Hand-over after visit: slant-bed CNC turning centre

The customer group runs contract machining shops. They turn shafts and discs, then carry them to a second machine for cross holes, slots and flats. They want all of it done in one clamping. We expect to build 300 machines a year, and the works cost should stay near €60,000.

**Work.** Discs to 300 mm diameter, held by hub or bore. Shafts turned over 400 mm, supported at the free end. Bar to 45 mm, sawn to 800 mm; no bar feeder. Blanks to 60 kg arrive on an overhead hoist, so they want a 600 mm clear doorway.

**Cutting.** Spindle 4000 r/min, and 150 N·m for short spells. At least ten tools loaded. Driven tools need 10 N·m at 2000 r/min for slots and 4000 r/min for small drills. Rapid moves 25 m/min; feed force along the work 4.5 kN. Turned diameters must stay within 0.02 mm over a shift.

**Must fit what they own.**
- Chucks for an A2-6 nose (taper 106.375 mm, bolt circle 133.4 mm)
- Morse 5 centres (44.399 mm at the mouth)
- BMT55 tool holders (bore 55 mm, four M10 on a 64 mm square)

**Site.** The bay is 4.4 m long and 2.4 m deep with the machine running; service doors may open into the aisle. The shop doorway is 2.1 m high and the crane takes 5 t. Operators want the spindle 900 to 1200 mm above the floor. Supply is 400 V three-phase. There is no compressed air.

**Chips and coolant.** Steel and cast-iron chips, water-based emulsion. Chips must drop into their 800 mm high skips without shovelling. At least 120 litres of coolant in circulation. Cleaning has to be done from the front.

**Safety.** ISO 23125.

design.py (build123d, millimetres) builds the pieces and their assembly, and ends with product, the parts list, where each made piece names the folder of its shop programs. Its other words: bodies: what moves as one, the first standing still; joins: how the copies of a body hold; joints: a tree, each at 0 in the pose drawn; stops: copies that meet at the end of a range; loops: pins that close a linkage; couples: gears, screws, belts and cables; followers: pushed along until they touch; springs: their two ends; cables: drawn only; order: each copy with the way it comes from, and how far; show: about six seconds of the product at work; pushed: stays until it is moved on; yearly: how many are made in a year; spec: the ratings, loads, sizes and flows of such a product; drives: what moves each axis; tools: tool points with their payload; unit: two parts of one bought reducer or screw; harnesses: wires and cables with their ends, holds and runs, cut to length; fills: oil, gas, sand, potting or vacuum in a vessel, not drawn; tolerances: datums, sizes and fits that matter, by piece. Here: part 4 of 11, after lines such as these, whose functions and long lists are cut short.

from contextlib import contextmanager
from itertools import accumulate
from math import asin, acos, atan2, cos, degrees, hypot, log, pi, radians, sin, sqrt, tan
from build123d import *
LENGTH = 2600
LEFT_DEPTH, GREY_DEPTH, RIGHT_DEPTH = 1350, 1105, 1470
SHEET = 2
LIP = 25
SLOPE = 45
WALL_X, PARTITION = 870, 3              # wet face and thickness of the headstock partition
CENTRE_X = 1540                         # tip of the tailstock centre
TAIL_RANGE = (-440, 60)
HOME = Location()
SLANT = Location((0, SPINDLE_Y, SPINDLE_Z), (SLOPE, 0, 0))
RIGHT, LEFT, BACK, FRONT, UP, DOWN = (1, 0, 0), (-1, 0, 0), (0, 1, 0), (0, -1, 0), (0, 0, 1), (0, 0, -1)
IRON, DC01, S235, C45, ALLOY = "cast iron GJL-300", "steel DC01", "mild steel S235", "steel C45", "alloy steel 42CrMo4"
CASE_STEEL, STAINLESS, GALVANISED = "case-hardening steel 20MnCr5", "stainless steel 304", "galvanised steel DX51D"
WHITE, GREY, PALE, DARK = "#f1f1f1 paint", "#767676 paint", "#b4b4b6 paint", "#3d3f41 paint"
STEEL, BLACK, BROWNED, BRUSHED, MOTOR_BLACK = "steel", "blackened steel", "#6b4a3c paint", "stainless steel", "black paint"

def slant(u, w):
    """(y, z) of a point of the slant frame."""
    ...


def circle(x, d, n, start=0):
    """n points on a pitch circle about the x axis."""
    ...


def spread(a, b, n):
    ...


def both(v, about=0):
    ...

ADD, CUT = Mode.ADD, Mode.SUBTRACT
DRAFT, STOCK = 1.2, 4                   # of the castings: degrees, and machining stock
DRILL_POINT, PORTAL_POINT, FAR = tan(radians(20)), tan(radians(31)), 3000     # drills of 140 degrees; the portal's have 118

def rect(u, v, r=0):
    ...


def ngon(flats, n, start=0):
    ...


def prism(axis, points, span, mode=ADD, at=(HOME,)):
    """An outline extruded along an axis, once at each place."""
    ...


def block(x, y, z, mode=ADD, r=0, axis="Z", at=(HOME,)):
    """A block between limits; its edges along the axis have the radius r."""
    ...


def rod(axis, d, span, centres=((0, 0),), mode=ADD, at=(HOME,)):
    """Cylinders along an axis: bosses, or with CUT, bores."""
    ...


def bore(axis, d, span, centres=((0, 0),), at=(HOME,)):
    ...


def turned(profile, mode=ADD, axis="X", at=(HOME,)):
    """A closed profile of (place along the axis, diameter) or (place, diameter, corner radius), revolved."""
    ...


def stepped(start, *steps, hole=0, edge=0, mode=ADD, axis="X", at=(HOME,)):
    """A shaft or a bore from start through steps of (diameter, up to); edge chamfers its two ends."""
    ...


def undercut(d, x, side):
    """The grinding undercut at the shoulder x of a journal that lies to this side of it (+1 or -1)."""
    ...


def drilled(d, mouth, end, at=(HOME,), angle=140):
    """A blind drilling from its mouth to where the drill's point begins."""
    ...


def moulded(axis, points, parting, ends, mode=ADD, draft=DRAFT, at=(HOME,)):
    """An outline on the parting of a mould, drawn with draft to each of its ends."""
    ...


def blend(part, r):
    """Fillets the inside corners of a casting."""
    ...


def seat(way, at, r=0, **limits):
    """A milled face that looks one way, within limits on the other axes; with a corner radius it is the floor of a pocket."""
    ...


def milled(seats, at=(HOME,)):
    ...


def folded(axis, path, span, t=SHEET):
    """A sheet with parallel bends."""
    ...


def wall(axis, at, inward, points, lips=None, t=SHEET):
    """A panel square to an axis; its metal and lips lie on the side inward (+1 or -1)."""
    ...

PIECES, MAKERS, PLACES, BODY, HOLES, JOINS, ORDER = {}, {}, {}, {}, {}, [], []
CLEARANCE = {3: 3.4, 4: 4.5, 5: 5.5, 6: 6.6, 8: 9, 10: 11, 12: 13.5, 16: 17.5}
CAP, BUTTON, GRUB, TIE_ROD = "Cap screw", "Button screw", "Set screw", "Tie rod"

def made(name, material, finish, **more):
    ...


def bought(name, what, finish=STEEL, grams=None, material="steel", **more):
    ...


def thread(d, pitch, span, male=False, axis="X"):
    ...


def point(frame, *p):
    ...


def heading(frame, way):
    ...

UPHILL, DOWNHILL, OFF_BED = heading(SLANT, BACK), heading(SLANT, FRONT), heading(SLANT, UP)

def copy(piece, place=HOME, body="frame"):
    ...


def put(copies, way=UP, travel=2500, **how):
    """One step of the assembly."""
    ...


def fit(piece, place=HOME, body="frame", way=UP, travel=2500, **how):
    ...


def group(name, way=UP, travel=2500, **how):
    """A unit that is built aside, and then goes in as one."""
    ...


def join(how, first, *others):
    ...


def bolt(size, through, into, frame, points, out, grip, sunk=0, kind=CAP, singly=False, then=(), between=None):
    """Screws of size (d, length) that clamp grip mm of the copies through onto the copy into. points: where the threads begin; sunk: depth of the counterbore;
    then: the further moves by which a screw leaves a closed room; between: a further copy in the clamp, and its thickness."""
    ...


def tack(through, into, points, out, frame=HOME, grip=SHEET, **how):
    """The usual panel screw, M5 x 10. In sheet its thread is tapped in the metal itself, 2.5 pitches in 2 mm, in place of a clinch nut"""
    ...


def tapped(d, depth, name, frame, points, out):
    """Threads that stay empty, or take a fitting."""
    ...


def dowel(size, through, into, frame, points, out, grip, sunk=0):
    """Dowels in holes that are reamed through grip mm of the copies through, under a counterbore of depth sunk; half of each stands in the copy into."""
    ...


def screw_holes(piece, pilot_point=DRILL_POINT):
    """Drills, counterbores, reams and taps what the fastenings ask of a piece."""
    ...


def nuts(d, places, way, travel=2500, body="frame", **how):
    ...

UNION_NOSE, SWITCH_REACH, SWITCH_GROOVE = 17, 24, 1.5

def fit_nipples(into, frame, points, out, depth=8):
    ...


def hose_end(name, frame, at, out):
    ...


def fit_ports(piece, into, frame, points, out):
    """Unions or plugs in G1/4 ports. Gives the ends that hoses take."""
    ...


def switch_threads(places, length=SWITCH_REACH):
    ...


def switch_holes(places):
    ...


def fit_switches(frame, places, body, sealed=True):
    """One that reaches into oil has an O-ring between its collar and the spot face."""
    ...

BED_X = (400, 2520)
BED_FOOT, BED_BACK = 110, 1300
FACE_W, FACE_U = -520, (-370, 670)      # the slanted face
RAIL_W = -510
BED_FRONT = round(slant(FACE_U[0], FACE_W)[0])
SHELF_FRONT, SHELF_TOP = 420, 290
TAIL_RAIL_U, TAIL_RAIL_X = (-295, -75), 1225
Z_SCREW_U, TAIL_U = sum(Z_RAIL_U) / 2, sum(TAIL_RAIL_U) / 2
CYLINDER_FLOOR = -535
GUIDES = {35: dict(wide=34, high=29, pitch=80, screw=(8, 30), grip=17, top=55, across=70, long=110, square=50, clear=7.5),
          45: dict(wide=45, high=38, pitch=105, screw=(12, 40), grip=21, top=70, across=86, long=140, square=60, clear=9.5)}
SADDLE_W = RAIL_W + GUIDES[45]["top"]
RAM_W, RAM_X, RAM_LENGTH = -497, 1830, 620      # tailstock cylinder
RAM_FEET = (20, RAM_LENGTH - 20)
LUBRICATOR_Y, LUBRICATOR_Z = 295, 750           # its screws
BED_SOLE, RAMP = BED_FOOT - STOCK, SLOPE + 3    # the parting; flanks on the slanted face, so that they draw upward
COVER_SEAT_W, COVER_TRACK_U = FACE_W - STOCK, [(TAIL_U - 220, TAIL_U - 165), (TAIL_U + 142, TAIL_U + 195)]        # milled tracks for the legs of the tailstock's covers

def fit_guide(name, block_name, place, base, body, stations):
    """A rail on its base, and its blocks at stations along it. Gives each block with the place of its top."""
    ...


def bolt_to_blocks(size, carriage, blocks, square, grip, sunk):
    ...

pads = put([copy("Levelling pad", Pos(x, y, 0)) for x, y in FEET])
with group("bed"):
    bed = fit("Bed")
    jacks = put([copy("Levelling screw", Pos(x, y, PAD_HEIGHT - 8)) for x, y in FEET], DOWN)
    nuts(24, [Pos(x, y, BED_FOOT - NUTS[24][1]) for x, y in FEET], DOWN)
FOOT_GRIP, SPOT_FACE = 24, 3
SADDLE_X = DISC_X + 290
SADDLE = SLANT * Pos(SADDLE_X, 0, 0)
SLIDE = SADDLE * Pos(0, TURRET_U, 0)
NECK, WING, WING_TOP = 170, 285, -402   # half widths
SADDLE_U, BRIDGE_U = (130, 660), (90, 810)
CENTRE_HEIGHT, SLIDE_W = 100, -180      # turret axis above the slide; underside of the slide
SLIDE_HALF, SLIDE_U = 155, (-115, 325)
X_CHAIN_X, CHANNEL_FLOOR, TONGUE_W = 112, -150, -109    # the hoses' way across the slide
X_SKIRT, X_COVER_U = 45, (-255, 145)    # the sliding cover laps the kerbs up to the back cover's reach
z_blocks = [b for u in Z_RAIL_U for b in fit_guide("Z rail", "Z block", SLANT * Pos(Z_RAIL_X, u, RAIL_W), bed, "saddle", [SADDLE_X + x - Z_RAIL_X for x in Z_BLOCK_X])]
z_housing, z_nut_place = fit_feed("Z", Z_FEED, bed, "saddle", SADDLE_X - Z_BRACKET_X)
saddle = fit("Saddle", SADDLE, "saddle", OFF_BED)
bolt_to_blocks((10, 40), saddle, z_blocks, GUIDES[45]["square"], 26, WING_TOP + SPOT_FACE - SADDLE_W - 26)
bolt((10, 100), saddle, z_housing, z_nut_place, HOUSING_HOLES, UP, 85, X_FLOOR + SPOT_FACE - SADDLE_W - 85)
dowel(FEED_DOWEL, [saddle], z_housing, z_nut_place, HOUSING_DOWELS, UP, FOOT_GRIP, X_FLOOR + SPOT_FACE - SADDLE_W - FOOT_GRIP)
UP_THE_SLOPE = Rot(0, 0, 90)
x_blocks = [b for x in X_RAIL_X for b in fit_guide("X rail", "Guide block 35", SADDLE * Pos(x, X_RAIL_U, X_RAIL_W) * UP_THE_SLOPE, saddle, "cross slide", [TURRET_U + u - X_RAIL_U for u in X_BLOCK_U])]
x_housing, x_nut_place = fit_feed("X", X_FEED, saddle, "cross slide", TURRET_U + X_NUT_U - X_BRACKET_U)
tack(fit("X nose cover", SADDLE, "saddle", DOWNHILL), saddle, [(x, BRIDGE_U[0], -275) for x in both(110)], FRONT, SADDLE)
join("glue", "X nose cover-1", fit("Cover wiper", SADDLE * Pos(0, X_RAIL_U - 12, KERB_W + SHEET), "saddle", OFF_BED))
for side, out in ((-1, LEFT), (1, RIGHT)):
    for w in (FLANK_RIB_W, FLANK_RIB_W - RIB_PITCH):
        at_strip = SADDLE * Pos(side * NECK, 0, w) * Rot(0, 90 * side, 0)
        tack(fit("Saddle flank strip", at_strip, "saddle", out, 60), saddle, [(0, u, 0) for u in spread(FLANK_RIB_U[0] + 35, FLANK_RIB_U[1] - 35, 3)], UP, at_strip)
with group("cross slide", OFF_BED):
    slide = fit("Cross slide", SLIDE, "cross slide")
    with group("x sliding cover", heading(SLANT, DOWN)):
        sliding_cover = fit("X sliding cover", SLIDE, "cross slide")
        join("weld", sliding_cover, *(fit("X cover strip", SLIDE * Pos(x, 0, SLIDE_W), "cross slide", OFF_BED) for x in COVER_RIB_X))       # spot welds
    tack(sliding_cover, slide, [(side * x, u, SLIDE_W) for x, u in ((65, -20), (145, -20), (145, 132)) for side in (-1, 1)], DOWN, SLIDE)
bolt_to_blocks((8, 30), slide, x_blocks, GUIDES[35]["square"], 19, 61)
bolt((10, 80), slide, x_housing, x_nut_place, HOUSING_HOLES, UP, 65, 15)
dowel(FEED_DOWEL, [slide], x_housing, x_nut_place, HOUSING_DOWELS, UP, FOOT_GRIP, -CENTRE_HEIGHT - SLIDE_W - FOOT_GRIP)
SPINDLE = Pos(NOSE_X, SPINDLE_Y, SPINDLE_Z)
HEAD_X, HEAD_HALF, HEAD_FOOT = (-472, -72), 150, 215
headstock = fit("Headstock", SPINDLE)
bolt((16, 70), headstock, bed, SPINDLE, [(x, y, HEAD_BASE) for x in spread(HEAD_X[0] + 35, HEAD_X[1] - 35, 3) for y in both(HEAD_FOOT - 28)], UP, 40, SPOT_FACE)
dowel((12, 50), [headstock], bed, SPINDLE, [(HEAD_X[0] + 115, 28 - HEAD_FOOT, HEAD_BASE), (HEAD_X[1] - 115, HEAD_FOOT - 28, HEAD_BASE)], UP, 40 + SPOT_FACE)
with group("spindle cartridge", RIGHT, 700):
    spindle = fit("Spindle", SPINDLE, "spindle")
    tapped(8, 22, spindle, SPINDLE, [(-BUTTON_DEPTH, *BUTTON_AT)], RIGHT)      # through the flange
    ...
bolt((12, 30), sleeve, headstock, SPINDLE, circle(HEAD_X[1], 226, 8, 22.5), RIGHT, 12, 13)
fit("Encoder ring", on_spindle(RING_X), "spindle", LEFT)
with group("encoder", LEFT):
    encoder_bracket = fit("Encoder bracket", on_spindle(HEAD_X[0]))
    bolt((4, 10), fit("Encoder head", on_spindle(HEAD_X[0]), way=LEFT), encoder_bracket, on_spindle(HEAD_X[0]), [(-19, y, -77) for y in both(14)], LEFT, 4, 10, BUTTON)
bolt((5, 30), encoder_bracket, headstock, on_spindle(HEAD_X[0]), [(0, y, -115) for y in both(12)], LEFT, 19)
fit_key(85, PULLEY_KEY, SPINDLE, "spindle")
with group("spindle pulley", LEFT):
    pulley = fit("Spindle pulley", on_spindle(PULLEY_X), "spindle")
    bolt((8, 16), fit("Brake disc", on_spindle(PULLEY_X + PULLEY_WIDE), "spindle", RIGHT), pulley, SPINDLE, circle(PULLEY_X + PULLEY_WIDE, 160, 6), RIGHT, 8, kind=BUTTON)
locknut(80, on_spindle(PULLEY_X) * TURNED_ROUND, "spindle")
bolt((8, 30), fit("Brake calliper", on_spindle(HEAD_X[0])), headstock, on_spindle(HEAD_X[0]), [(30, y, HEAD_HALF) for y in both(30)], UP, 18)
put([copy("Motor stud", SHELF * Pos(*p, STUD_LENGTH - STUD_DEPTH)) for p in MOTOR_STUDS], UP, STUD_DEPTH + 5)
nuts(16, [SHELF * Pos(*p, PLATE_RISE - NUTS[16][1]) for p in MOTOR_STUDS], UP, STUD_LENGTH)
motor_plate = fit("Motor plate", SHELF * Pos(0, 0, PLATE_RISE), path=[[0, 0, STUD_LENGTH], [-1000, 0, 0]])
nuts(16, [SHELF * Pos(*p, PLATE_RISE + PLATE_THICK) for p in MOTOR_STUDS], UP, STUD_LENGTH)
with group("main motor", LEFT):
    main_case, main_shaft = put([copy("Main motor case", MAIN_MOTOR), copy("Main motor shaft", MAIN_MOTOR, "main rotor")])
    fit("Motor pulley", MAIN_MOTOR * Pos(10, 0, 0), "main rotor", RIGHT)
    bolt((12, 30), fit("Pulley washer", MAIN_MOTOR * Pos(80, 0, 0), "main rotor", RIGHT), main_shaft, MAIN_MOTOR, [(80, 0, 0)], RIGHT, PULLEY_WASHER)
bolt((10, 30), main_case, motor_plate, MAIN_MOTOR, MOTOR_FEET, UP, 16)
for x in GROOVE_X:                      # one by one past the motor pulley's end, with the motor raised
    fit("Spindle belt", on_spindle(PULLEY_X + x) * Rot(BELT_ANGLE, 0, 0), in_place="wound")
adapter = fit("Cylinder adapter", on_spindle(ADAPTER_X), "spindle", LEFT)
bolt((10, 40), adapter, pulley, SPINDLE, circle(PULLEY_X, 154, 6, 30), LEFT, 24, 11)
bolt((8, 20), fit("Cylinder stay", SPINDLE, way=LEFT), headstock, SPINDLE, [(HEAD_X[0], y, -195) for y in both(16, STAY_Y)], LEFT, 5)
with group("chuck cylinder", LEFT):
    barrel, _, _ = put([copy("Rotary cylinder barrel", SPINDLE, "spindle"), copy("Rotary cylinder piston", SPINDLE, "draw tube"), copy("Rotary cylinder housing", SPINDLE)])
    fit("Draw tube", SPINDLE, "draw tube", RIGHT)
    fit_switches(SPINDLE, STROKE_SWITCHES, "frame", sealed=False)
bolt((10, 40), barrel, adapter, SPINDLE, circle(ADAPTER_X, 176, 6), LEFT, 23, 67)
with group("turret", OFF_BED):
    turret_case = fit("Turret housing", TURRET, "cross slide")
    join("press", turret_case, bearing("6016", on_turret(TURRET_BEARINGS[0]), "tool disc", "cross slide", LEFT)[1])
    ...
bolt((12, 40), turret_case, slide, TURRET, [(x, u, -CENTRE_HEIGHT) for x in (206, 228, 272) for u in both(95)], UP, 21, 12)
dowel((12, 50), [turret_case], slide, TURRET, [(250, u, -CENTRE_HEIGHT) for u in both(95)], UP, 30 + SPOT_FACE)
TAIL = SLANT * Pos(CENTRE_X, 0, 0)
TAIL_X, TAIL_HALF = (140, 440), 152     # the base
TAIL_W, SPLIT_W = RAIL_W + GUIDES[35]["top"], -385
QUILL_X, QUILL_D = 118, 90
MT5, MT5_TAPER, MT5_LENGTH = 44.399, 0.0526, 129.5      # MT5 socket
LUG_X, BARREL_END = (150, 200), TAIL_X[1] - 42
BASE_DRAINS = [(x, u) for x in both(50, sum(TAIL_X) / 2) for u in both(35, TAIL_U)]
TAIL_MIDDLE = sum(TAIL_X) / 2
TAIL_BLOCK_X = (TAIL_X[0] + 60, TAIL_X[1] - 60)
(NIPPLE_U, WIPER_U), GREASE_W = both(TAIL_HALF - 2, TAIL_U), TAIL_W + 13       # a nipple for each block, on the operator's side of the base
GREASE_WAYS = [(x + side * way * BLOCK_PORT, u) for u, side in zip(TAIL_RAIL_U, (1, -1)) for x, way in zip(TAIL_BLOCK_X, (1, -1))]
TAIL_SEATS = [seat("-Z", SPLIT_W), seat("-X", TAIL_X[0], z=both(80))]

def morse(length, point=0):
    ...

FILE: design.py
def tailstock_base_form(props=()):
    """props: outlines of the feet that are cast on for the first set-up."""
    sole = TAIL_W - 3
    with BuildPart() as part:
        moulded("Z", rect((TAIL_X[0] - STOCK, TAIL_X[1] + STOCK), both(TAIL_HALF + 1, TAIL_U), 8), TAIL_W + 5, [sole, SPLIT_W + 3])
        for x in ((TAIL_X[0] + 48, TAIL_MIDDLE - 9), (TAIL_MIDDLE + 9, TAIL_X[1] - 48)):
            moulded("Z", rect(x, both(70, TAIL_U), 16), SPLIT_W + 3, [TAIL_W + 22], CUT, 2 * DRAFT)
        for u in TAIL_RAIL_U:
            moulded("Z", rect(both(48, TAIL_MIDDLE), both(24, u), 14), SPLIT_W + 3, [TAIL_W + 22], CUT, 2 * DRAFT)
        blend(part, 6)
        for foot in (rect((LUG_X[0] - STOCK, LUG_X[1] + STOCK), both(31, TAIL_U), 6), *props):
            moulded("Z", foot, sole, [RAM_W - 28])
        blend(part, 3)
    return part.part


@made("Tailstock base", IRON, DARK)
def make_tailstock_base():
    with BuildPart() as part:
        add(tailstock_base_form())
        milled([seat("+Z", SPLIT_W), seat("-X", TAIL_X[0]), seat("+X", TAIL_X[1]), seat("-Y", NIPPLE_U), seat("+Y", WIPER_U), seat("-Z", TAIL_W, y=(-FAR, TAIL_U - 66)), seat("-Z", TAIL_W, y=(TAIL_U + 66, 0)),
                seat("-Z", RAM_W + 9, y=both(8.5, TAIL_U)),                                               # a fork for the cylinder's rod
                *(seat("-Z", TAIL_W - 10, x=span) for span in ((0, LUG_X[0]), (LUG_X[1], FAR)))])
        bore("Z", 8.5, (TAIL_W - 5, TAIL_W + 25), BASE_DRAINS)
        for x, u in GREASE_WAYS:
            drilled(5, (x, NIPPLE_U, GREASE_W), (x, u + 4, GREASE_W))
            drilled(4, (x, u, TAIL_W), (x, u, GREASE_W))
        screw_holes("Tailstock base")
    return part.part


def tailstock_body_form():
    with BuildPart() as part:
        moulded("X", rect(both(143, TAIL_U), (SPLIT_W - 6, SPLIT_W + 40), 6), TAIL_MIDDLE, TAIL_X)
        moulded("X", [(TAIL_U - 125, SPLIT_W + 30), (TAIL_U + 125, SPLIT_W + 30), (-43, -150, 60), (42, -40), (-50, 38), (TAIL_U - 125, -288, 60)], TAIL_MIDDLE, (TAIL_X[0] + 42, BARREL_END))
        moulded("X", rect(both(68), both(68), 24), TAIL_MIDDLE, (TAIL_X[0] - 3, BARREL_END))
        blend(part, 4)
    return part.part


def tailstock_body_core():
    with BuildPart() as part:
        prism("X", [(TAIL_U - 103, SPLIT_W - 50), (TAIL_U + 103, SPLIT_W - 50), (-66, -140, 20), (-50, -88, 12), (-108, -88, 12), (TAIL_U - 103, -298, 30)], (TAIL_X[0] + 62, TAIL_X[1] - 62))
        fillet([e for face in part.faces().filter_by(Axis.X) for e in face.edges()], 8)
    return part.part


@made("Tailstock body", IRON, DARK)
def make_tailstock_body():
    with BuildPart() as part:
        add(tailstock_body_form())
        add(tailstock_body_core(), mode=CUT)
        milled(TAIL_SEATS)
        stepped(TAIL_X[0], (QUILL_D, BARREL_END + 2), edge=1, mode=CUT)
        screw_holes("Tailstock body")
    return part.part


@made("Tailstock quill", ALLOY, STEEL)
def make_tailstock_quill():
    with BuildPart() as part:
        block((QUILL_X, TAIL_X[0]), both(64), both(64), r=18, axis="X")
        stepped(TAIL_X[0] - 2, (QUILL_D - 0.03, 340), edge=1.5)
        undercut(QUILL_D - 0.03, TAIL_X[0], 1)
        turned(morse(MT5_LENGTH + 6, 40), CUT)
        bore("X", 32, (QUILL_X, 340))
        screw_holes("Tailstock quill")
    return part.part


LIVE_CENTRE = "live centre MT5, 60 degrees"


@bought("Live centre body", LIVE_CENTRE, BLACK)
def make_live_centre_body():
    with BuildPart() as part:
        turned([(42, 0), (42, 56), (50, 62), (50, 70), (58, 80), (106, 80), (112, 60), (112, MT5), *morse(MT5_LENGTH)[1:]])
        stepped(0, (82, 2), hole=78, mode=CUT, at=[Pos(x, 0, 0) for x in (66, 74, 82, 90)])
        bore("X", 38.1, (42, 95))
    return part.part


@bought("Live centre point", LIVE_CENTRE)
def make_live_centre_point():
    with BuildPart() as part:
        turned([(0, 0), (19 / tan(radians(30)), 38), (94.9, 38), (94.9, 0)])
    return part.part


RAM = "hydraulic cylinder 50/28, stroke 500, 70 bar, foot mounted"
RAM_PORTS, RAM_SWITCH = [(x, 0, -75) for x in RAM_FEET], [Rot(-90, 0, 0) * Pos(RAM_LENGTH - 60, 0, 25.5)]

@bought("Tail cylinder barrel", RAM, MOTOR_BLACK, threads=switch_threads(RAM_SWITCH))
def make_tail_cylinder_barrel():
    with BuildPart() as part:
        rod("X", 60, (0, RAM_LENGTH))
        for x in (0, RAM_LENGTH - 40):
            block((x, x + 40), both(37.5), both(37.5), r=5, axis="X")
            block((x, x + 40), both(62), (CYLINDER_FLOOR - RAM_W, CYLINDER_FLOOR - RAM_W + 14))
        rod("X", 10, (40, RAM_LENGTH - 40), [(a, b) for a in both(26.15) for b in both(26.15)])
        rod("Z", 14, (RAM_PORTS[0][2], 0), [p[:2] for p in RAM_PORTS])
        rod("Z", 20, (0, SWITCH_REACH), at=RAM_SWITCH)
        switch_holes(RAM_SWITCH)
        stepped(0, (28.1, 40), (50, RAM_LENGTH - 40), mode=CUT)
        screw_holes("Tail cylinder barrel")
    return part.part


ROD_END = CENTRE_X + LUG_X[1] - RAM_X


@bought("Tail cylinder rod", RAM, "chrome", threads=[thread(16, 2, (ROD_END - 70, ROD_END - 45), True)])
def make_tail_cylinder_rod():
    with BuildPart() as part:
        stepped(ROD_END - 70, (16, ROD_END), (28, 40 - TAIL_RANGE[0]), (49.9, 80 - TAIL_RANGE[0]), edge=1)
    return part.part


tail_blocks = [b for u in TAIL_RAIL_U for b in fit_guide("Tail rail", "Guide block 35", SLANT * Pos(TAIL_RAIL_X, u, RAIL_W), bed, "tailstock", [CENTRE_X + x - TAIL_RAIL_X for x in TAIL_BLOCK_X])]
RAM_PLACE = SLANT * Pos(RAM_X, TAIL_U, RAM_W)
ram, _ = put([copy("Tail cylinder barrel", RAM_PLACE), copy("Tail cylinder rod", RAM_PLACE, "tailstock")], OFF_BED)
bolt((10, 30), ram, bed, RAM_PLACE, [(x, u, CYLINDER_FLOOR - RAM_W) for x in RAM_FEET for u in both(50)], UP, 14)
fit_switches(RAM_PLACE, RAM_SWITCH, "frame")
tail_base = fit("Tailstock base", TAIL, "tailstock", OFF_BED)
bolt_to_blocks((8, 30), tail_base, tail_blocks, GUIDES[35]["square"], 19, 51)
fit_nipples(tail_base, TAIL, [(x, NIPPLE_U, GREASE_W) for x, _ in GREASE_WAYS], FRONT)
nuts(16, [TAIL * Pos(LUG_X[0], TAIL_U, RAM_W) * Rot(0, -90, 0)], LEFT, 200, "tailstock")
with group("tailstock", OFF_BED):
    tail_body = fit("Tailstock body", TAIL, "tailstock")
    quill = fit("Tailstock quill", TAIL, "tailstock", LEFT)
    bolt((10, 30), quill, tail_body, TAIL, circle(TAIL_X[0], 132, 4, 45), LEFT, 10, 12)
    join("press", quill, put([copy("Live centre body", TAIL, "tailstock"), copy("Live centre point", TAIL, "centre")], LEFT)[0])       # a self-holding taper
bolt((16, 70), tail_body, tail_base, TAIL, [(x, TAIL_U + u, SPLIT_W) for x in (TAIL_X[0] + 22, TAIL_X[1] - 22) for u in both(55)], UP, 35, SPOT_FACE)
dowel((12, 50), [tail_body], tail_base, TAIL, [(x, TAIL_U - 105, SPLIT_W) for x in (TAIL_X[0] + 16, TAIL_X[1] - 16)], UP, 35 + SPOT_FACE)


# ================================================================ hydraulics and lubrication
PACK = Pos(180, 1080, SHELF_TOP)
PACK_LID = 270
MANIFOLD = PACK * Pos(0, -135, PACK_LID)
VALVE_PITCH, MANIFOLD_HIGH, MANIFOLD_HALF = 55, 90, (118, 48)
SANDWICH = dict.fromkeys(("Pressure switch", "Thrust switch", "Throttle valve", "Check valve", "Reducing valve"), 40)
NG6 = [(y - 15.5, x - 20.25) for x, y in ((0, 0), (40.5, -0.75), (40.5, 31.75), (0, 31))]       # NG6 subplate
NG6_PORTS = [(y - 15.5, x - 20.25) for x, y in ((21.5, 25.9), (12.7, 15.5), (30.2, 15.5), (21.5, 5.1))]      # P, A, B, T of ISO 4401
VALVES = [Pos((k - 1.5) * VALVE_PITCH, 0, MANIFOLD_HIGH) for k in range(4)]                      # chuck, tailstock, turret lock, spindle brake
# Tailstock: B advances. Behind its meter-in throttle B carries only the friction, about 3 bar, until the centre stands in the work.
# Turret lock: B locks, on six times the area of A. Only B is held by a check; A always runs free to the tank, so no pressure is intensified.
STACKS = [["Pressure switch", "Reducing valve"], ["Thrust switch", "Throttle valve", "Check valve", "Reducing valve"], ["Throttle valve", "Check valve"], []]      # from the manifold up
GALLERY_Y, GALLERY_Z, GALLERY_END = (-12, 14), 18, -104                                          # pressure, tank
FEEDS = [(0, y) for y in GALLERY_Y]                                                              # from the pack, through the underside
SLANTED = [((valve.position.X + x, y, MANIFOLD_HIGH), (valve.position.X + x, to, GALLERY_Z)) for valve in VALVES for (x, y), to in zip(NG6_PORTS[::3], GALLERY_Y)]
SERVICES = [(valve.position.X, y, z) for valve in VALVES for (_, y), z in zip(NG6_PORTS[1:3], (70, 42))][:-1]       # A and B; the brake has only A
GAUGE_PORT, PRESSURE_SOCKET, DRAIN_PORT = (0, 55, SANDWICH["Reducing valve"] / 2), (0, 78, SANDWICH["Pressure switch"] / 2), (-95, -205, 215)
TAIL_SPEED = 20                         # mm/s: the throttle passes 2.4 l/min into the 50 bore
LUBRICATOR, LUBRICATOR_PORT = Pos(BED_X[0], LUBRICATOR_Y, LUBRICATOR_Z - 90), (-22, 66, 40)


@bought("Power pack", "hydraulic power pack 400 V 1.5 kW, vane pump 20 l/min at 40 bar, tank 22 l, relief valve, filter and cooler", DARK, 42000)
def make_power_pack():
    with BuildPart() as part:
        block(both(150), both(190), (0, 5), r=8)
        block(both(122), both(190), (5, PACK_LID), r=10)
        block(both(120), both(188), (5, PACK_LID - 18), CUT, 8)
        stepped(PACK_LID, (200, PACK_LID + 14), (120, PACK_LID + 40), (175, PACK_LID + 270), edge=6, axis="Z", at=[Pos(0, 80, 0)])
        block((-130, -80), (35, 125), (PACK_LID + 110, PACK_LID + 200), r=6, axis="X")
        rod("Z", 45, (PACK_LID, PACK_LID + 40), [(90, -20)])
        bore("Z", 3, (5, PACK_LID + 40), [(90, -20)])                   # breather
        rod("Y", 22, (DRAIN_PORT[1], -180), [DRAIN_PORT[::2]])
        bore("Z", 8, (-30, 0), FEEDS, [PACK.inverse() * MANIFOLD])
        screw_holes("Power pack")
    return part.part


@made("Manifold", "aluminium 6061-T6", "aluminium")
def make_manifold():
    with BuildPart() as part:
        block(both(MANIFOLD_HALF[0]), both(MANIFOLD_HALF[1]), (0, MANIFOLD_HIGH))
        for x, y in FEEDS:
            drilled(11, (MANIFOLD_HALF[0], y, GALLERY_Z), (GALLERY_END, y, GALLERY_Z))
            drilled(8, (x, y, 0), (x, y, GALLERY_Z))
        bore("Z", 13, (0, 1.5), FEEDS)
        for mouth, end in SLANTED:
            drilled(6.5, mouth, end)
        for x, y, z in SERVICES:
            drilled(6.5, (x, y, MANIFOLD_HIGH), (x, y, z))
            drilled(8, (x, -MANIFOLD_HALF[1], z), (x, y + 4, z))
        screw_holes("Manifold")
    return part.part


def sandwich_plate(name):
    block(both(23), both(45), (0, SANDWICH[name]))
    bore("Z", CLEARANCE[5], (0, SANDWICH[name]), NG6)
    bore("Z", 6.5, (0, SANDWICH[name]), NG6_PORTS)


@bought("Reducing valve", "sandwich pressure reducing valve NG6, 5 to 40 bar, with hand knob and gauge port", "zinc steel", 1300)
def make_reducing_valve():
    with BuildPart() as part:
        sandwich_plate("Reducing valve")
        stepped(45, (28, 85), (12, 102), (38, 125), edge=1.5, at=[Pos(0, 0, GAUGE_PORT[2]) * Rot(0, 0, -90)])      # the knob looks toward the service door
        rod("Y", 12, (45, GAUGE_PORT[1]), [GAUGE_PORT[::2]])
    return part.part


def pressure_switch(name):
    with BuildPart() as part:
        sandwich_plate(name)
        block(both(17), (45, 70), both(17, PRESSURE_SOCKET[2]), r=3, axis="Y")
        rod("Y", 8, (70, PRESSURE_SOCKET[1]), [PRESSURE_SOCKET[::2]])
        rod("Y", 16, (-60, -45), [PRESSURE_SOCKET[::2]])                # setting screw
    return part.part


@bought("Pressure switch", "sandwich pressure switch NG6 on the higher of A and B, set from 5 to 40 bar, 24 V PNP, with M8 socket", "zinc steel", 1100)
def make_pressure_switch():
    return pressure_switch("Pressure switch")


@bought("Thrust switch", "sandwich pressure switch NG6 on B only, set from 5 to 40 bar, 24 V PNP, with M8 socket", "zinc steel", 1100)
def make_thrust_switch():
    return pressure_switch("Thrust switch")


@bought("Throttle valve", "sandwich throttle check valve NG6, meter-in in A and B, with locked setting screws", "zinc steel", 1100)
def make_throttle_valve():
    with BuildPart() as part:
        sandwich_plate("Throttle valve")
        stepped(44, (24, 62), (17, 68), (10, 80), edge=1, at=[Pos(0, 0, SANDWICH["Throttle valve"] / 2) * Rot(0, 0, a) for a in both(90)])
    return part.part


@bought("Check valve", "sandwich pilot-operated check valve NG6, in B only with A open, pilot ratio 3.3", "zinc steel", 900)
def make_check_valve():
    with BuildPart() as part:
        sandwich_plate("Check valve")
        prism("Y", ngon(22, 6), (45, 51), at=[Pos(0, 0, SANDWICH["Check valve"] / 2)])
    return part.part


@bought("Solenoid valve", "directional valve NG6, two solenoids 24 V 30 W", MOTOR_BLACK, 1900)
def make_solenoid_valve():
    with BuildPart() as part:
        block(both(23), both(35), (0, 48))
        rod("Y", 42, both(95), [(0, 25)])
        block(both(14), both(14), (40, 75), r=3, at=[Pos(0, y, 0) for y in both(62)])
        screw_holes("Solenoid valve")
    return part.part


@bought("Lubricator", "timed way lubrication pump 24 V 25 W, 2 l, with level and pressure switches", "white plastic", 2600, "PC")
def make_lubricator():
    with BuildPart() as part:
        block((-4, 0), both(80), (70, 110), r=4, axis="X")
        block((-120, -3), both(58), (-110, 110), r=14)
        block((-117.5, -5.5), both(55.5), (-107.5, 65), CUT, 11.5)
        bore("Z", 2, (65, 110), [(-95, 0)])                             # vent of the filler
        rod("Y", 10, (50, LUBRICATOR_PORT[1]), [LUBRICATOR_PORT[::2]])
        screw_holes("Lubricator")
    return part.part


with group("power pack", LEFT):
    pack = fit("Power pack", PACK)
    put([copy("Bush seal", MANIFOLD * Pos(*p, 0.75)) for p in FEEDS])
    manifold = fit("Manifold", MANIFOLD)
    bolt((8, 30), manifold, pack, MANIFOLD, [(x, y, 0) for x in both(VALVE_PITCH) for y in both(38)], UP, 20, MANIFOLD_HIGH - 20)
    fit_ports("Port plug", manifold, MANIFOLD, [(MANIFOLD_HALF[0], y, GALLERY_Z) for y in GALLERY_Y], RIGHT)
    manifold_ends = fit_ports("Union", manifold, MANIFOLD, [(x, -MANIFOLD_HALF[1], z) for x, _, z in SERVICES], FRONT)
    for valve, stack in zip(VALVES, STACKS):
        levels = list(accumulate((SANDWICH[piece] for piece in stack), initial=0))
        *_, solenoid = [fit(piece, MANIFOLD * valve * Pos(0, 0, z)) for piece, z in zip([*stack, "Solenoid valve"], levels)]
        bolt((5, 30 + levels[-1]), solenoid, manifold, MANIFOLD * valve, [(x, y, 0) for x, y in NG6], UP, 20 + levels[-1], 28, TIE_ROD if stack else CAP)
bolt((8, 20), pack, bed, PACK, [(x, y, 0) for x in both(138) for y in both(165)], UP, 5, singly=True)
bolt((6, 12), fit("Lubricator", LUBRICATOR, way=FRONT), bed, LUBRICATOR, [(0, y, 90) for y in both(70)], LEFT, 4, kind=BUTTON)


# ================================================================ energy chains, hose holds and metering blocks
# A chain's frame: zero under the mouth of its fixed end, x toward the bend. One side of each twin clamp takes the hoses, the other the cables.
CHAIN_BEND, CHAIN_OUTER, CHAIN_INNER, CHAIN_PITCH = 125, (80, 50), (66, 38), 46
CHAIN_RISE = 2 * CHAIN_BEND + CHAIN_OUTER[1] + 3        # from the face under the fixed end to the face over the moving end
CHAIN_RUNS = {"Z": (165, 12), "X": (95, -43)}           # where the bend begins, and the mouth of the moving end
CLAMP_X = {"Z": (-35, -295), "X": (-18, -158)}          # of the fixed and the moving end
CLAMP_BORE, CLAMP_PITCH, CLAMP_HIGH, CARRIER = 26, 36, 44, 5
CHAIN_LUGS = [(15, y) for y in both(48)]
ARM = Pos(SADDLE_X, *slant(SADDLE_U[1], SADDLE_W - 3))
Z_CHAIN = Pos(2090, BED_BACK + 65, ARM.position.Z - CHAIN_RISE)
X_CHAIN = SADDLE * Pos(X_CHAIN_X, BRIDGE_U[1] + 45, TONGUE_W - CHAIN_RISE) * UP_THE_SLOPE
TIE_HIGH = 9
LEANING = Pos(BED_X[0], 0, BED_SOLE) * Rot(0, DRAFT, 0) * Pos(0, 0, -BED_SOLE)      # the bed's left wall
METERS, METER_TOP, METER_HALF = spread(-32, 32, 5), 40, 58
ENERGY_CHAIN = "energy chain, inside 66 x 38, R125, with end brackets, 710 long for Z and 625 for X"


def energy_chain(axis):
    (bend, mouth), middle = CHAIN_RUNS[axis], CHAIN_OUTER[1] / 2
    top = middle + 2 * CHAIN_BEND

    def band(high):
        rims = [[(0, middle - h), (bend + CHAIN_BEND + h, middle - h, CHAIN_BEND + h), (bend + CHAIN_BEND + h, top + h, CHAIN_BEND + h), (mouth, top + h)] for h in both(high / 2)]
        return rims[1] + rims[0][::-1]

    links = [*[Pos(bend - k * CHAIN_PITCH, 0, z) for start, z in ((0, middle), (mouth, top)) for k in range(1, int((bend - start - 40) / CHAIN_PITCH) + 1)],
             *[Pos(bend, 0, middle + CHAIN_BEND) * Rot(0, a, 0) * Pos(0, 0, CHAIN_BEND) for a in spread(0, 180, 9)]]
    with BuildPart() as part:
        prism("Y", band(CHAIN_OUTER[1]), both(CHAIN_OUTER[0] / 2))
        block((0, 30), both(56), (0, 5), r=4)
        prism("Y", band(CHAIN_INNER[1]), both(CHAIN_INNER[0] / 2), CUT)
        block(both(13), both(CHAIN_INNER[0] / 2), both(30), CUT, at=links)
        screw_holes(f"{axis} energy chain")
    return part.part


@bought("Chain bracket", ENERGY_CHAIN, "zinc steel")
def make_chain_bracket():
    with BuildPart() as part:
        block((0, 30), both(56), (-10, 0), r=4)
        block((0, 30), both(44), (-45, 0))
        block((0, 30), both(CHAIN_OUTER[0] / 2 + 0.2), (-45, -2.8), CUT)
        screw_holes("Chain bracket")
    return part.part


@bought("Z energy chain", ENERGY_CHAIN, "black plastic", material="PA6-GF30")
def make_z_energy_chain():
    return energy_chain("Z")


@bought("X energy chain", ENERGY_CHAIN, "black plastic", material="PA6-GF30")
def make_x_energy_chain():
    return energy_chain("X")


def twin_clamp(name, cable_d):
    with BuildPart() as part:
        block(both(15), both(35), (0, CLAMP_HIGH), r=3)
        for y, d in zip(both(CLAMP_PITCH / 2), (cable_d, CLAMP_BORE)):
            bore("X", d, both(15), [(y, CHAIN_OUTER[1] / 2)])
        screw_holes(name)
    return part.part


@bought("Z twin clamp", "twin hose clamp 26 with rubber inserts and cover plate", "green plastic", material="PP")
def make_z_twin_clamp():
    return twin_clamp("Z twin clamp", CLAMP_BORE)


@bought("X twin clamp", "twin hose clamp with rubber inserts 26 and 23 and cover plate", "green plastic", material="PP")
def make_x_twin_clamp():
    return twin_clamp("X twin clamp", 23.3)


@bought("Tie mount", "cable tie saddle with stud M6 x 8", "black plastic", material="PA6", threads=[thread(6, 1, (-8, 0), True, "Z")])
def make_tie_mount():
    with BuildPart() as part:
        stepped(-8, (6, 0), (18, 3), edge=0.5, axis="Z")
        block(both(7), both(4), (3, TIE_HIGH))
        block(both(4), both(4), (3, 6), CUT)
    return part.part


@bought("Tie base", "self-adhesive cable tie base 28 x 28", "black plastic", material="PA6")
def make_tie_base():
    with BuildPart() as part:
        block(both(14), both(14), (0, 3), r=3)
        block(both(7), both(4), (3, TIE_HIGH))
        block(both(4), both(4), (3, 6), CUT)
    return part.part


def stuck_tie(base, at, out, along, bundle):
    place = Plane(at, x_dir=along, z_dir=out).location
    name = fit("Tie base", place, way=out, travel=10)
    join("glue", base, name)
    return {"tie": name, "at": point(place, 0, 0, TIE_HIGH + bundle / 2), "along": along}


GLANDS = {"Cable gland": (40, CLAMP_BORE, 46, SHEET), "Roof gland": (40, 21, 46, SHEET),
          "Pendant gland": (25, 17, 16, SHEET), "Switch gland": (12, 4.6, 12, 3), "Drain outlet": (25, 13, 40, PARTITION)}       # barrel, bore, length, and the wall that it snaps into


def gland(name):
    barrel, hole, length, t = GLANDS[name]
    with BuildPart() as part:
        turned([(-4, hole), (-4, barrel + 6), (0, barrel + 8), (0, barrel), (t + 0.05, barrel), (t + 0.05, barrel + 1.5), (t + 5, barrel), (length, barrel - 2), (length, hole)], axis="Z")
    return part.part


@bought("Cable gland", "snap-in split gland 40, with rubber insert for a bundle to 26", "black plastic", material="PA6")
def make_cable_gland():
    return gland("Cable gland")


@bought("Roof gland", "snap-in split gland 40, with rubber insert for a bundle to 21", "black plastic", material="PA6")
def make_roof_gland():
    return gland("Roof gland")


@bought("Pendant gland", "snap-in split gland 25, with rubber insert for a bundle to 17", "black plastic", material="PA6")
def make_pendant_gland():
    return gland("Pendant gland")


@bought("Switch gland", "snap-in split gland 12, with rubber insert for a cable of 4.5", "black plastic", material="PA6")
def make_switch_gland():
    return gland("Switch gland")


@bought("Drain outlet", "snap-in tank fitting 25, with rubber bush and tail for a hose DN16", "black plastic", material="PA6")
def make_drain_outlet():
    barrel, _, length, t = GLANDS["Drain outlet"]
    with BuildPart() as part:
        add(gland("Drain outlet"))
        turned([(t + 8, 17), (t + 8, barrel), (length, barrel), (length, 17)], axis="Z", mode=CUT)
    return part.part


def gland_hole(piece):
    return GLANDS[piece][0] + 0.5


def fit_gland(piece, host, at, inward, frame=HOME, **how):
    """Gives the hold."""
    place = frame * Plane(at, z_dir=inward).location
    name = fit(piece, place, BODY[host], heading(place, DOWN), GLANDS[piece][2] + 8, **how)
    join("snap", host, name)
    return {"by": name, "at": point(place, 0, 0, GLANDS[piece][2] / 2 - 2), "along": heading(place, UP)}


@bought("Earth tab", "weld-on earthing tab 6.3 x 0.8", "zinc steel")
def make_earth_tab():
    with BuildPart() as part:
        folded("Y", [(-4, 0), (0.4, 0), (0.4, 12)], both(3.15), 0.8)
        block((-20, -3), both(8), (0, 0.8), r=2)
    return part.part


def earth_tab(host, at, out, frame=HOME):
    """Gives the end that a protective conductor takes."""
    place = frame * Plane(at, z_dir=out).location
    name = fit("Earth tab", place, BODY[host], heading(place, UP), 10)
    join("weld", host, name)                                    # projection weld
    return {"on": name, "by": "spade 6.3", "at": point(place, 0, 0, 4), "out": heading(place, UP)}


def earth_screw(host, at, out, leaves, frame=HOME):
    """A screw over a ring terminal. Gives the end that a protective conductor takes."""
    screw, = bolt((6, 12), [], host, frame, [at], out, 1, kind=BUTTON)
    return {"on": screw, "by": "ring M6", "at": point(frame, *at), "out": heading(frame, leaves), "row": heading(frame, out)}


@bought("Pedal socket", "M12 socket, 4 poles, in a screw-on housing, for the chuck's foot switch", "black plastic", material="PA6")
def make_pedal_socket():
    with BuildPart() as part:
        block((-3, 0), both(14), both(32), r=5, axis="X")
        block((-28, 0), both(14), both(16), r=3, axis="X")
        rod("X", 15, (-40, -28))
        bore("X", 12, (-40, -30))
        rod("X", 8, (-39, -30))
        screw_holes("Pedal socket")
    return part.part


@bought("Metering block", "lubricant distributor with five piston metering units of 0.1 cm3, for tube 4", "brass", 260, "brass")
def make_metering_block():
    with BuildPart() as part:
        block(both(METER_HALF), both(12), (0, 22))
        prism("Z", ngon(11, 6), (22, METER_TOP), at=[Pos(x, 0, 0) for x in METERS])
        screw_holes("Metering block")
    return part.part


@made("Chain trough", S235, DARK)
def make_chain_trough():
    wall_y = BED_BACK - Z_CHAIN.position.Y
    with BuildPart() as part:
        folded("X", [(64, 35), (64, 0), (wall_y, 0), (wall_y, -55)], (-60, 340), CARRIER)
        screw_holes("Chain trough")
    return part.part


@made("Chain arm", S235, DARK)
def make_chain_arm():
    with BuildPart() as part:
        wall("Z", 0, 1, [(176, 0), (282, 0), (282, 100, 30), (540, 100, 10), (540, 237), (176, 237)], {0: [(SLOPE, 42)], 4: 35}, CARRIER)
        screw_holes("Chain arm")
    return part.part


@made("Chain shelf", S235, DARK)
def make_chain_shelf():
    with BuildPart() as part:
        folded("Y", [(-45, 119), (-45, -CARRIER), (150, -CARRIER)], both(57), CARRIER)
        block((-50, -40), both(38), (10.5, 56), CUT, 10, "X")
        screw_holes("Chain shelf")
    return part.part


@made("Chain tongue", S235, DARK)
def make_chain_tongue():
    with BuildPart() as part:
        prism("Z", [(-68, -73, 12), (42, -73, 4), (42, 60, 10), (56, 110, 10), (56, 165, 4), (-68, 165, 4)], (0, CARRIER))
        screw_holes("Chain tongue")
    return part.part


def fit_twin_clamp(axis, frame, carrier, end):
    """At a chain's fixed end (0) or its moving end (1). Gives the holds of hoses and of cables."""
    place = frame * Pos(CLAMP_X[axis][end], 0, end * CHAIN_RISE) * Rot(0, 180 * end, 0)
    clamp = fit(f"{axis} twin clamp", place, BODY[carrier], heading(frame, RIGHT))
    bolt((6, 45), clamp, carrier, place, [(0, 0, 0)], UP, CLAMP_HIGH - 5, 5)
    return [{"by": clamp, "at": point(place, 0, -y, CHAIN_OUTER[1] / 2), "along": heading(frame, RIGHT)} for y in both(CLAMP_PITCH / 2)]


def fit_chain(axis, frame, under, over):
    """A chain between its two carriers."""
    moving = frame * Pos(CHAIN_RUNS[axis][1], 0, CHAIN_RISE)
    links, bracket = put([copy(f"{axis} energy chain", frame, BODY[under]), copy("Chain bracket", moving, BODY[over])], heading(frame, RIGHT))
    tack(links, under, [(*p, 0) for p in CHAIN_LUGS], UP, frame, 5)
    bolt((6, 12), over, bracket, moving, [(*p, 0) for p in CHAIN_LUGS], UP, CARRIER, kind=BUTTON)


def tie(base, frame, at, out, along, bundle, **how):
    """A tie saddle screwed into a casting, as the hold of a bundle of this diameter."""
    place = frame * Plane(at, x_dir=along, z_dir=out).location
    tapped(6, 10, base, frame, [at], out)
    return {"tie": fit("Tie mount", place, BODY[base], heading(place, UP), 10, **how), "at": point(place, 0, 0, TIE_HIGH + bundle / 2), "along": heading(place, RIGHT)}


def on_left_wall(y, z, bundle):
    return tie(bed, LEANING, (0, y, z), LEFT, BACK, bundle)


def on_back_wall(x, z, bundle, along=RIGHT):
    return tie(bed, HOME, (x, BED_BACK, z), BACK, along, bundle)


def fit_metering_block(base, place):
    """Gives its inlet, its through port and its five outlets."""
    name = fit("Metering block", place, BODY[base], heading(place, UP))
    bolt((5, 30), name, base, place, [(x, 0, 0) for x in both(47)], UP, 22)
    return *[hose_end(name, place, (METER_HALF, y, 13), RIGHT) for y in both(6)], [hose_end(name, place, (x, 0, METER_TOP), UP) for x in METERS]


trough = fit("Chain trough", Z_CHAIN, way=BACK)
bolt((8, 20), trough, bed, Z_CHAIN, [(x, BED_BACK - Z_CHAIN.position.Y, -35) for x in (-20, 300)], BACK, CARRIER)
chain_arm = fit("Chain arm", ARM, "saddle", UPHILL)
bolt((8, 20), chain_arm, saddle, SADDLE, [(x, SADDLE_U[1], SADDLE_W + 24) for x in (198, 262)], BACK, CARRIER)
chain_shelf = fit("Chain shelf", X_CHAIN, "saddle", UPHILL)
bolt((8, 20), chain_shelf, saddle, X_CHAIN, [(-45, y, 106) for y in both(36)], RIGHT, CARRIER)
TONGUE = SLIDE * Pos(X_CHAIN_X, SLIDE_U[1], TONGUE_W)
chain_holds = fit_twin_clamp("Z", Z_CHAIN, trough, 0) + fit_twin_clamp("Z", Z_CHAIN, chain_arm, 1) + fit_twin_clamp("X", X_CHAIN, chain_shelf, 0)
with group("chain tongue", OFF_BED):
    tongue = fit("Chain tongue", TONGUE, "cross slide")
    chain_holds += fit_twin_clamp("X", X_CHAIN, tongue, 1)
bolt((8, 16), tongue, slide, TONGUE, [(-48, u, 0) for u in (-58, -12)], UP, CARRIER, kind=BUTTON)
CHAIN_ENDS = ("trough", "arm", "shelf", "tongue")
fit_chain("Z", Z_CHAIN, trough, chain_arm)
fit_chain("X", X_CHAIN, chain_shelf, tongue)
saddle_on, saddle_in, saddle_meters = fit_metering_block(saddle, SADDLE * Pos(-70, SADDLE_U[1], SADDLE_W + 20) * Rot(-90, 0, 0))
slide_in, _, slide_meters = fit_metering_block(slide, SLIDE * Pos(-28, 128, -CENTRE_HEIGHT))

TAIL_HOLDS = {"left 1": on_left_wall(960, 480, 17), "left 2": on_left_wall(1200, 400, 17), **{f"back {k}": on_back_wall(x, 395, 17) for k, x in enumerate((530, 1080, 1630, 2080), 1)}}
CARRIAGE_HOLDS = {"belt 1": on_left_wall(450, 690, 4), "belt 2": on_left_wall(760, 620, 4), "left 1": on_left_wall(960, 660, 20.5), "left 2": on_left_wall(1200, 800, 20.5),
                  **{f"back {k}": on_back_wall(x, z, 20.5) for k, (x, z) in enumerate(((530, 830), (1100, 900), (1670, 925)), 1)},
                  "riser": on_back_wall(2480, 560, 12.5, UP), "return": on_back_wall(2000, 790, 12.5), **dict(zip(CHAIN_ENDS, chain_holds[::2])),
                  "rise": {"at": point(SLIDE, 100, 112, -70), "along": OFF_BED}}
SADDLE_HOLDS = {name: tie(saddle, SADDLE, (x, u, SADDLE_W), DOWN, BACK, bundle, **({"path": [[-10 * v for v in OFF_BED], [400, 0, 0]]} if name == "rail" else {}))
                for name, x, u, bundle in (("top", 0, 648, 11), ("rail", 0, 545, 9), ("nut", 100, 459, 8), ("screw", 100, 331, 8), ("foot", 0, 250, 8))}
TURRET_CABLE_HOLDS = {"back 1": on_back_wall(1500, 1000, 26), "back 2": on_back_wall(1760, 1000, 26), **dict(zip(CHAIN_ENDS, chain_holds[1::2])),
                      "rise": {"at": point(SLIDE, 138, 106, -72), "along": OFF_BED}}
BED_CABLE_HOLDS = {"back 1": on_back_wall(1630, 700, 23), "back 2": on_back_wall(2100, 700, 23), "end 1": tie(bed, HOME, (BED_X[1], 1230, 900), RIGHT, UP, 17),
                   "riser": on_back_wall(2430, 420, 18.5, UP), "end 2": tie(bed, HOME, (BED_X[1], 880, 620), RIGHT, BACK, 4.5)}
bed_earth = earth_screw(bed, (1745, BED_BACK, 775), BACK, LEFT)
PEDAL_SOCKET = LEANING * Pos(0, LUBRICATOR_Y, 230)
tack(fit("Pedal socket", PEDAL_SOCKET, way=LEFT), bed, [(0, 0, z) for z in both(24)], LEFT, PEDAL_SOCKET, 3)
FIELD_HOLDS = {**{name: tie(bed, SLANT, (455, u, FACE_W), UP, BACK, 12) for name, u in (("slope 1", 560), ("slope 2", 120))},
               "left 1": on_left_wall(560, 785, 12), "left 2": tie(bed, LEANING, (0, 425, 520), LEFT, UP, 4.5), "cylinder": tie("Rotary cylinder housing-1", SPINDLE, (-802, -70, 0), FRONT, UP, 9)}
HEAD_CABLE_HOLDS = {"left 1": on_left_wall(1080, 900, 21), "left 2": on_left_wall(860, 720, 21), "left 3": tie(bed, LEANING, (0, 675, 725), LEFT, (0, -0.8, 0.6), 6.5),
                    "head": tie(headstock, SPINDLE, (HEAD_X[0], 150, -195), LEFT, (0, -0.4, 0.9), 6.5)}
LAST_HOLD = f"Tie mount-{len(PLACES['Tie mount'])}"


# ================================================================ covers of the work area
COVER_W, COVER_U = -390, (118, 725)     # the sloping Z cover; above it the cover stands upright
COVER_TOP, STAGE_RISE, STAGE_LENGTH = 1790, 2.5, 200
COVER_Y = slant(COVER_U[1] - SHEET * tan(radians(SLOPE / 2)), COVER_W)[0]
Z_COVERS = {"left": 870, "right": 530}
FIXED_COVER_X, FIXED_COVER_GAP = (1996, 2594), 6
HOOD_X, HOOD_TOP, HOOD_FOOT = (112, 216, 715), 193, -170        # face, step and end; the heights are those of the lower hood
HOOD_SKIRTS = (-140, SLIDE_U[0] - SHEET)        # the lower edge stands out round the turret's flange, and steps back onto the slide
HOOD_SEAM, HOOD_LAP = 62, 20                    # the upper hood laps over the lower one
UPPER_HOOD = [(385, -88), (385, 25), (215, HOOD_TOP + SHEET), (HOOD_SEAM, HOOD_TOP + SHEET)]
HOOD_TAB, TAB_HALF = (152, 163), 20             # the screw in the face holds the upper hood by a tab
BACK_COVER_W, BACK_COVER_U = -95, 600
TELESCOPE_T, TELESCOPE_HALF, TELESCOPE_W, STAGE, STAGE_DROP = 1.5, 180, -406, 340, 9.5
GLIDER_T, GLIDER_SOLE, GLIDER_HIGH, BOX_GAP = 0.8, 3, 20, 1        # each moving box stands and leans on two gliders
LINK, LINK_T, LINK_GAP, LINK_W = 160, 3, 0.1, -434      # scissors that keep the middle box half way
FOLDED_PITCH, ANCHOR_REACH, CARRIER_REACH, PIN_HEAD = 50, 20, 62.5, (8, 0.9)
SCISSORS = {}

SWITCH_GLAND = (TAIL_U + 90, RAM_W)
CHIP_SLIDE, CHIP_SLIDE_X = [(335, 306), (BED_FRONT, 388), (BED_FRONT, 413)], (WALL_X + 24, BED_X[1] - 10)
CHIP_SLOPE = degrees(atan2(CHIP_SLIDE[1][1] - CHIP_SLIDE[0][1], CHIP_SLIDE[1][0] - CHIP_SLIDE[0][0]))
SPRAY_D, SPRAY_WALL, SPRAY_BEND, SPRAY_DROP, SPRAY_LENGTH, JET = 16, 2, 28, 70, CHIP_SLIDE_X[1] - CHIP_SLIDE_X[0], 2       # flushes the chip slide
SPRAY = Pos(*point(Pos(CHIP_SLIDE_X[1], *CHIP_SLIDE[1]) * Rot(CHIP_SLOPE, 0, 0), 0, -40, SHEET + SPRAY_D / 2))
JETS = spread(30 - SPRAY_LENGTH, -70, 16)
PARTITION_SCREWS = [(WALL_X - PARTITION, y, z) for y, z in ((212, 440), (212, 805), (320, 805))]
DRIP_EDGE, DRAIN_OUTLET = [(118, 385), (BED_FRONT - 6, 426)], (158, 480)      # the partition's lip sheds into the tank
TRAY_X, TRAY_U, TRAY_W, TRAY_RIM = (BED_X[1] + 4, LENGTH - SHEET), (-470, 480), -440, 14      # between the bed and the right wall
SHROUD_D, SHROUD_BORE, SHROUD_LENGTH, SHROUD_FLANGE, SHROUD_CIRCLE = 264, 224, 68, 342, 320
SHROUD_DRAIN, SHROUD_DRAINS = 14, (18, 48)      # at its lowest line


def hood_end(x, top, span):
    """The fold that leads from a hood's top down into its end"""
    folded("Y", [(x, top - 10), (x, top), (x - 10, top)], span)


@made("Turret hood", STAINLESS, BRUSHED)
def make_turret_hood():
    """The lower half. Its top steps out at the front, where it is welded into the fold of the face."""
    start, step, end = HOOD_X[0] + SHEET, HOOD_X[1], HOOD_X[2] - SHEET
    lap, (wide, narrow) = HOOD_SEAM + HOOD_LAP, HOOD_SKIRTS
    with BuildPart() as part:
        folded("X", [(lap, HOOD_TOP), (narrow, HOOD_TOP), (narrow, HOOD_FOOT)], (step, end - 2 * SHEET))
        prism("Z", [(start, lap), (start, wide + SHEET, SHEET), (step - SHEET, wide + SHEET, SHEET), (step - SHEET, narrow + 3 * SHEET), (step, narrow + 3 * SHEET), (step, lap)], (HOOD_TOP - SHEET, HOOD_TOP))
        hood_end(end, HOOD_TOP, (HOOD_SKIRTS[1] + 5, lap))
        block((end - SHEET, end), (HOOD_SKIRTS[1] + 5, lap), (HOOD_FOOT, HOOD_TOP - 8))
        screw_holes("Turret hood")
    return part.part


@made("Turret hood face", STAINLESS, BRUSHED)
def make_turret_hood_face():
    """Its lower edge is folded back round the turret's flange, and in again to the lower hood's skirt."""
    (back, _), *upper, seam = UPPER_HOOD
    (wide, narrow), step = HOOD_SKIRTS, HOOD_X[1] - HOOD_X[0]
    fold = wide + 3 * SHEET
    laps_kerb = SLIDE_W - X_SKIRT - 10                          # from the sliding cover to the back cover
    with BuildPart() as part:
        prism("X", [(back - SHEET, laps_kerb), (back - SHEET, UPPER_HOOD[0][1]), UPPER_HOOD[0], *[(*p, 2 * SHEET) for p in upper], seam, (HOOD_SEAM, HOOD_TOP),
                    (fold, HOOD_TOP), (fold, HOOD_FOOT), (0, HOOD_FOOT), (0, laps_kerb)], (0, SHEET))
        folded("Z", [(0, fold), (0, wide), (step, wide), (step, narrow + SHEET)], (HOOD_FOOT, HOOD_TOP))
        block((0, SHEET), both(115), (-400, 115), CUT, 115, "X")
        screw_holes("Turret hood face")
    return part.part


@made("Motor hood", STAINLESS, BRUSHED)
def make_motor_hood():
    """The upper half of the turret's hood; it lifts off for the motors and their plugs."""
    (back, _), _, (knee, top), _ = UPPER_HOOD
    start, end = HOOD_X[0] + SHEET, HOOD_X[2]
    with BuildPart() as part:
        folded("X", UPPER_HOOD, (start, end - 2 * SHEET))
        block((start, start + 3 * SHEET), both(TAB_HALF + SHEET, HOOD_TAB[0]), (top - SHEET, top), CUT)
        folded("Y", [(start + 10, top), (start, top), (start, HOOD_TAB[1] - 12)], both(TAB_HALF, HOOD_TAB[0]))
        hood_end(end, top, (HOOD_SEAM, knee - 5))
        prism("X", [(HOOD_SEAM, top - 8), (knee - 5, top - 8), (back - 7, top - 6 - back + knee), (back - 7, HOOD_FOOT), (HOOD_SEAM, HOOD_FOOT)], (end - SHEET, end))
        screw_holes("Motor hood")
    return part.part


def upright_from(u, w):
    """The fold that stands a sloping cover upright."""
    return [(SLOPE - 90, COVER_TOP - slant(u, w)[1])]


@made("Saddle back cover", STAINLESS, BRUSHED)
def make_saddle_back_cover():
    top = COVER_U[1] + BACK_COVER_W - COVER_W
    with BuildPart() as part:
        wall("Z", BACK_COVER_W, -1, rect(both(NECK + SHEET), (BACK_COVER_U, top)), {1: 210, 2: upright_from(top, BACK_COVER_W), 3: 210})
        block(both(FAR), (LEFT_DEPTH - 12, FAR), (0, FAR), CUT, at=[SLANT.inverse()])       # its corners pass the rear panel
        screw_holes("Saddle back cover")
    return part.part


def z_cover(side):
    span, saddle_edge = ((-Z_COVERS[side], 0), 1) if side == "left" else ((0, Z_COVERS[side]), 3)
    with BuildPart() as part:
        wall("Z", COVER_W, -1, rect(span, COVER_U), {0: 35, 2: upright_from(COVER_U[1], COVER_W), saddle_edge: [(-90, LIP)]})
        screw_holes(f"Z cover {side}")
    return part.part


@made("Z cover left", STAINLESS, BRUSHED)
def make_z_cover_left():
    return z_cover("left")


@made("Z cover right", STAINLESS, BRUSHED)
def make_z_cover_right():
    return z_cover("right")


@made("Z cover fixed", STAINLESS, BRUSHED)
def make_z_cover_fixed():
    w, top = COVER_W - FIXED_COVER_GAP, COVER_U[1] + 2
    with BuildPart() as part:
        wall("Z", w, -1, rect((0, FIXED_COVER_X[1] - FIXED_COVER_X[0]), (COVER_U[0] + 5, top)), {0: 28, 2: upright_from(top, w)})
    return part.part


@made("Cover foot", STAINLESS, BRUSHED)
def make_cover_foot():
    high = COVER_W - FIXED_COVER_GAP - SHEET - COVER_SEAT_W - 4
    with BuildPart() as part:
        folded("X", [(-40, 0), (0, 0), (0, high), (44, high)], both(130), 4)
        screw_holes("Cover foot")
    return part.part


@bought("Cover glide", "self-adhesive PA6 wear strip 30 x 6, 250 long", "black plastic", material="PA6")
def make_cover_glide():
    with BuildPart() as part:                                   # carries the free end of the left Z cover
        block(both(125), both(15), (-FIXED_COVER_GAP, -0.05), r=1, axis="X")
    return part.part
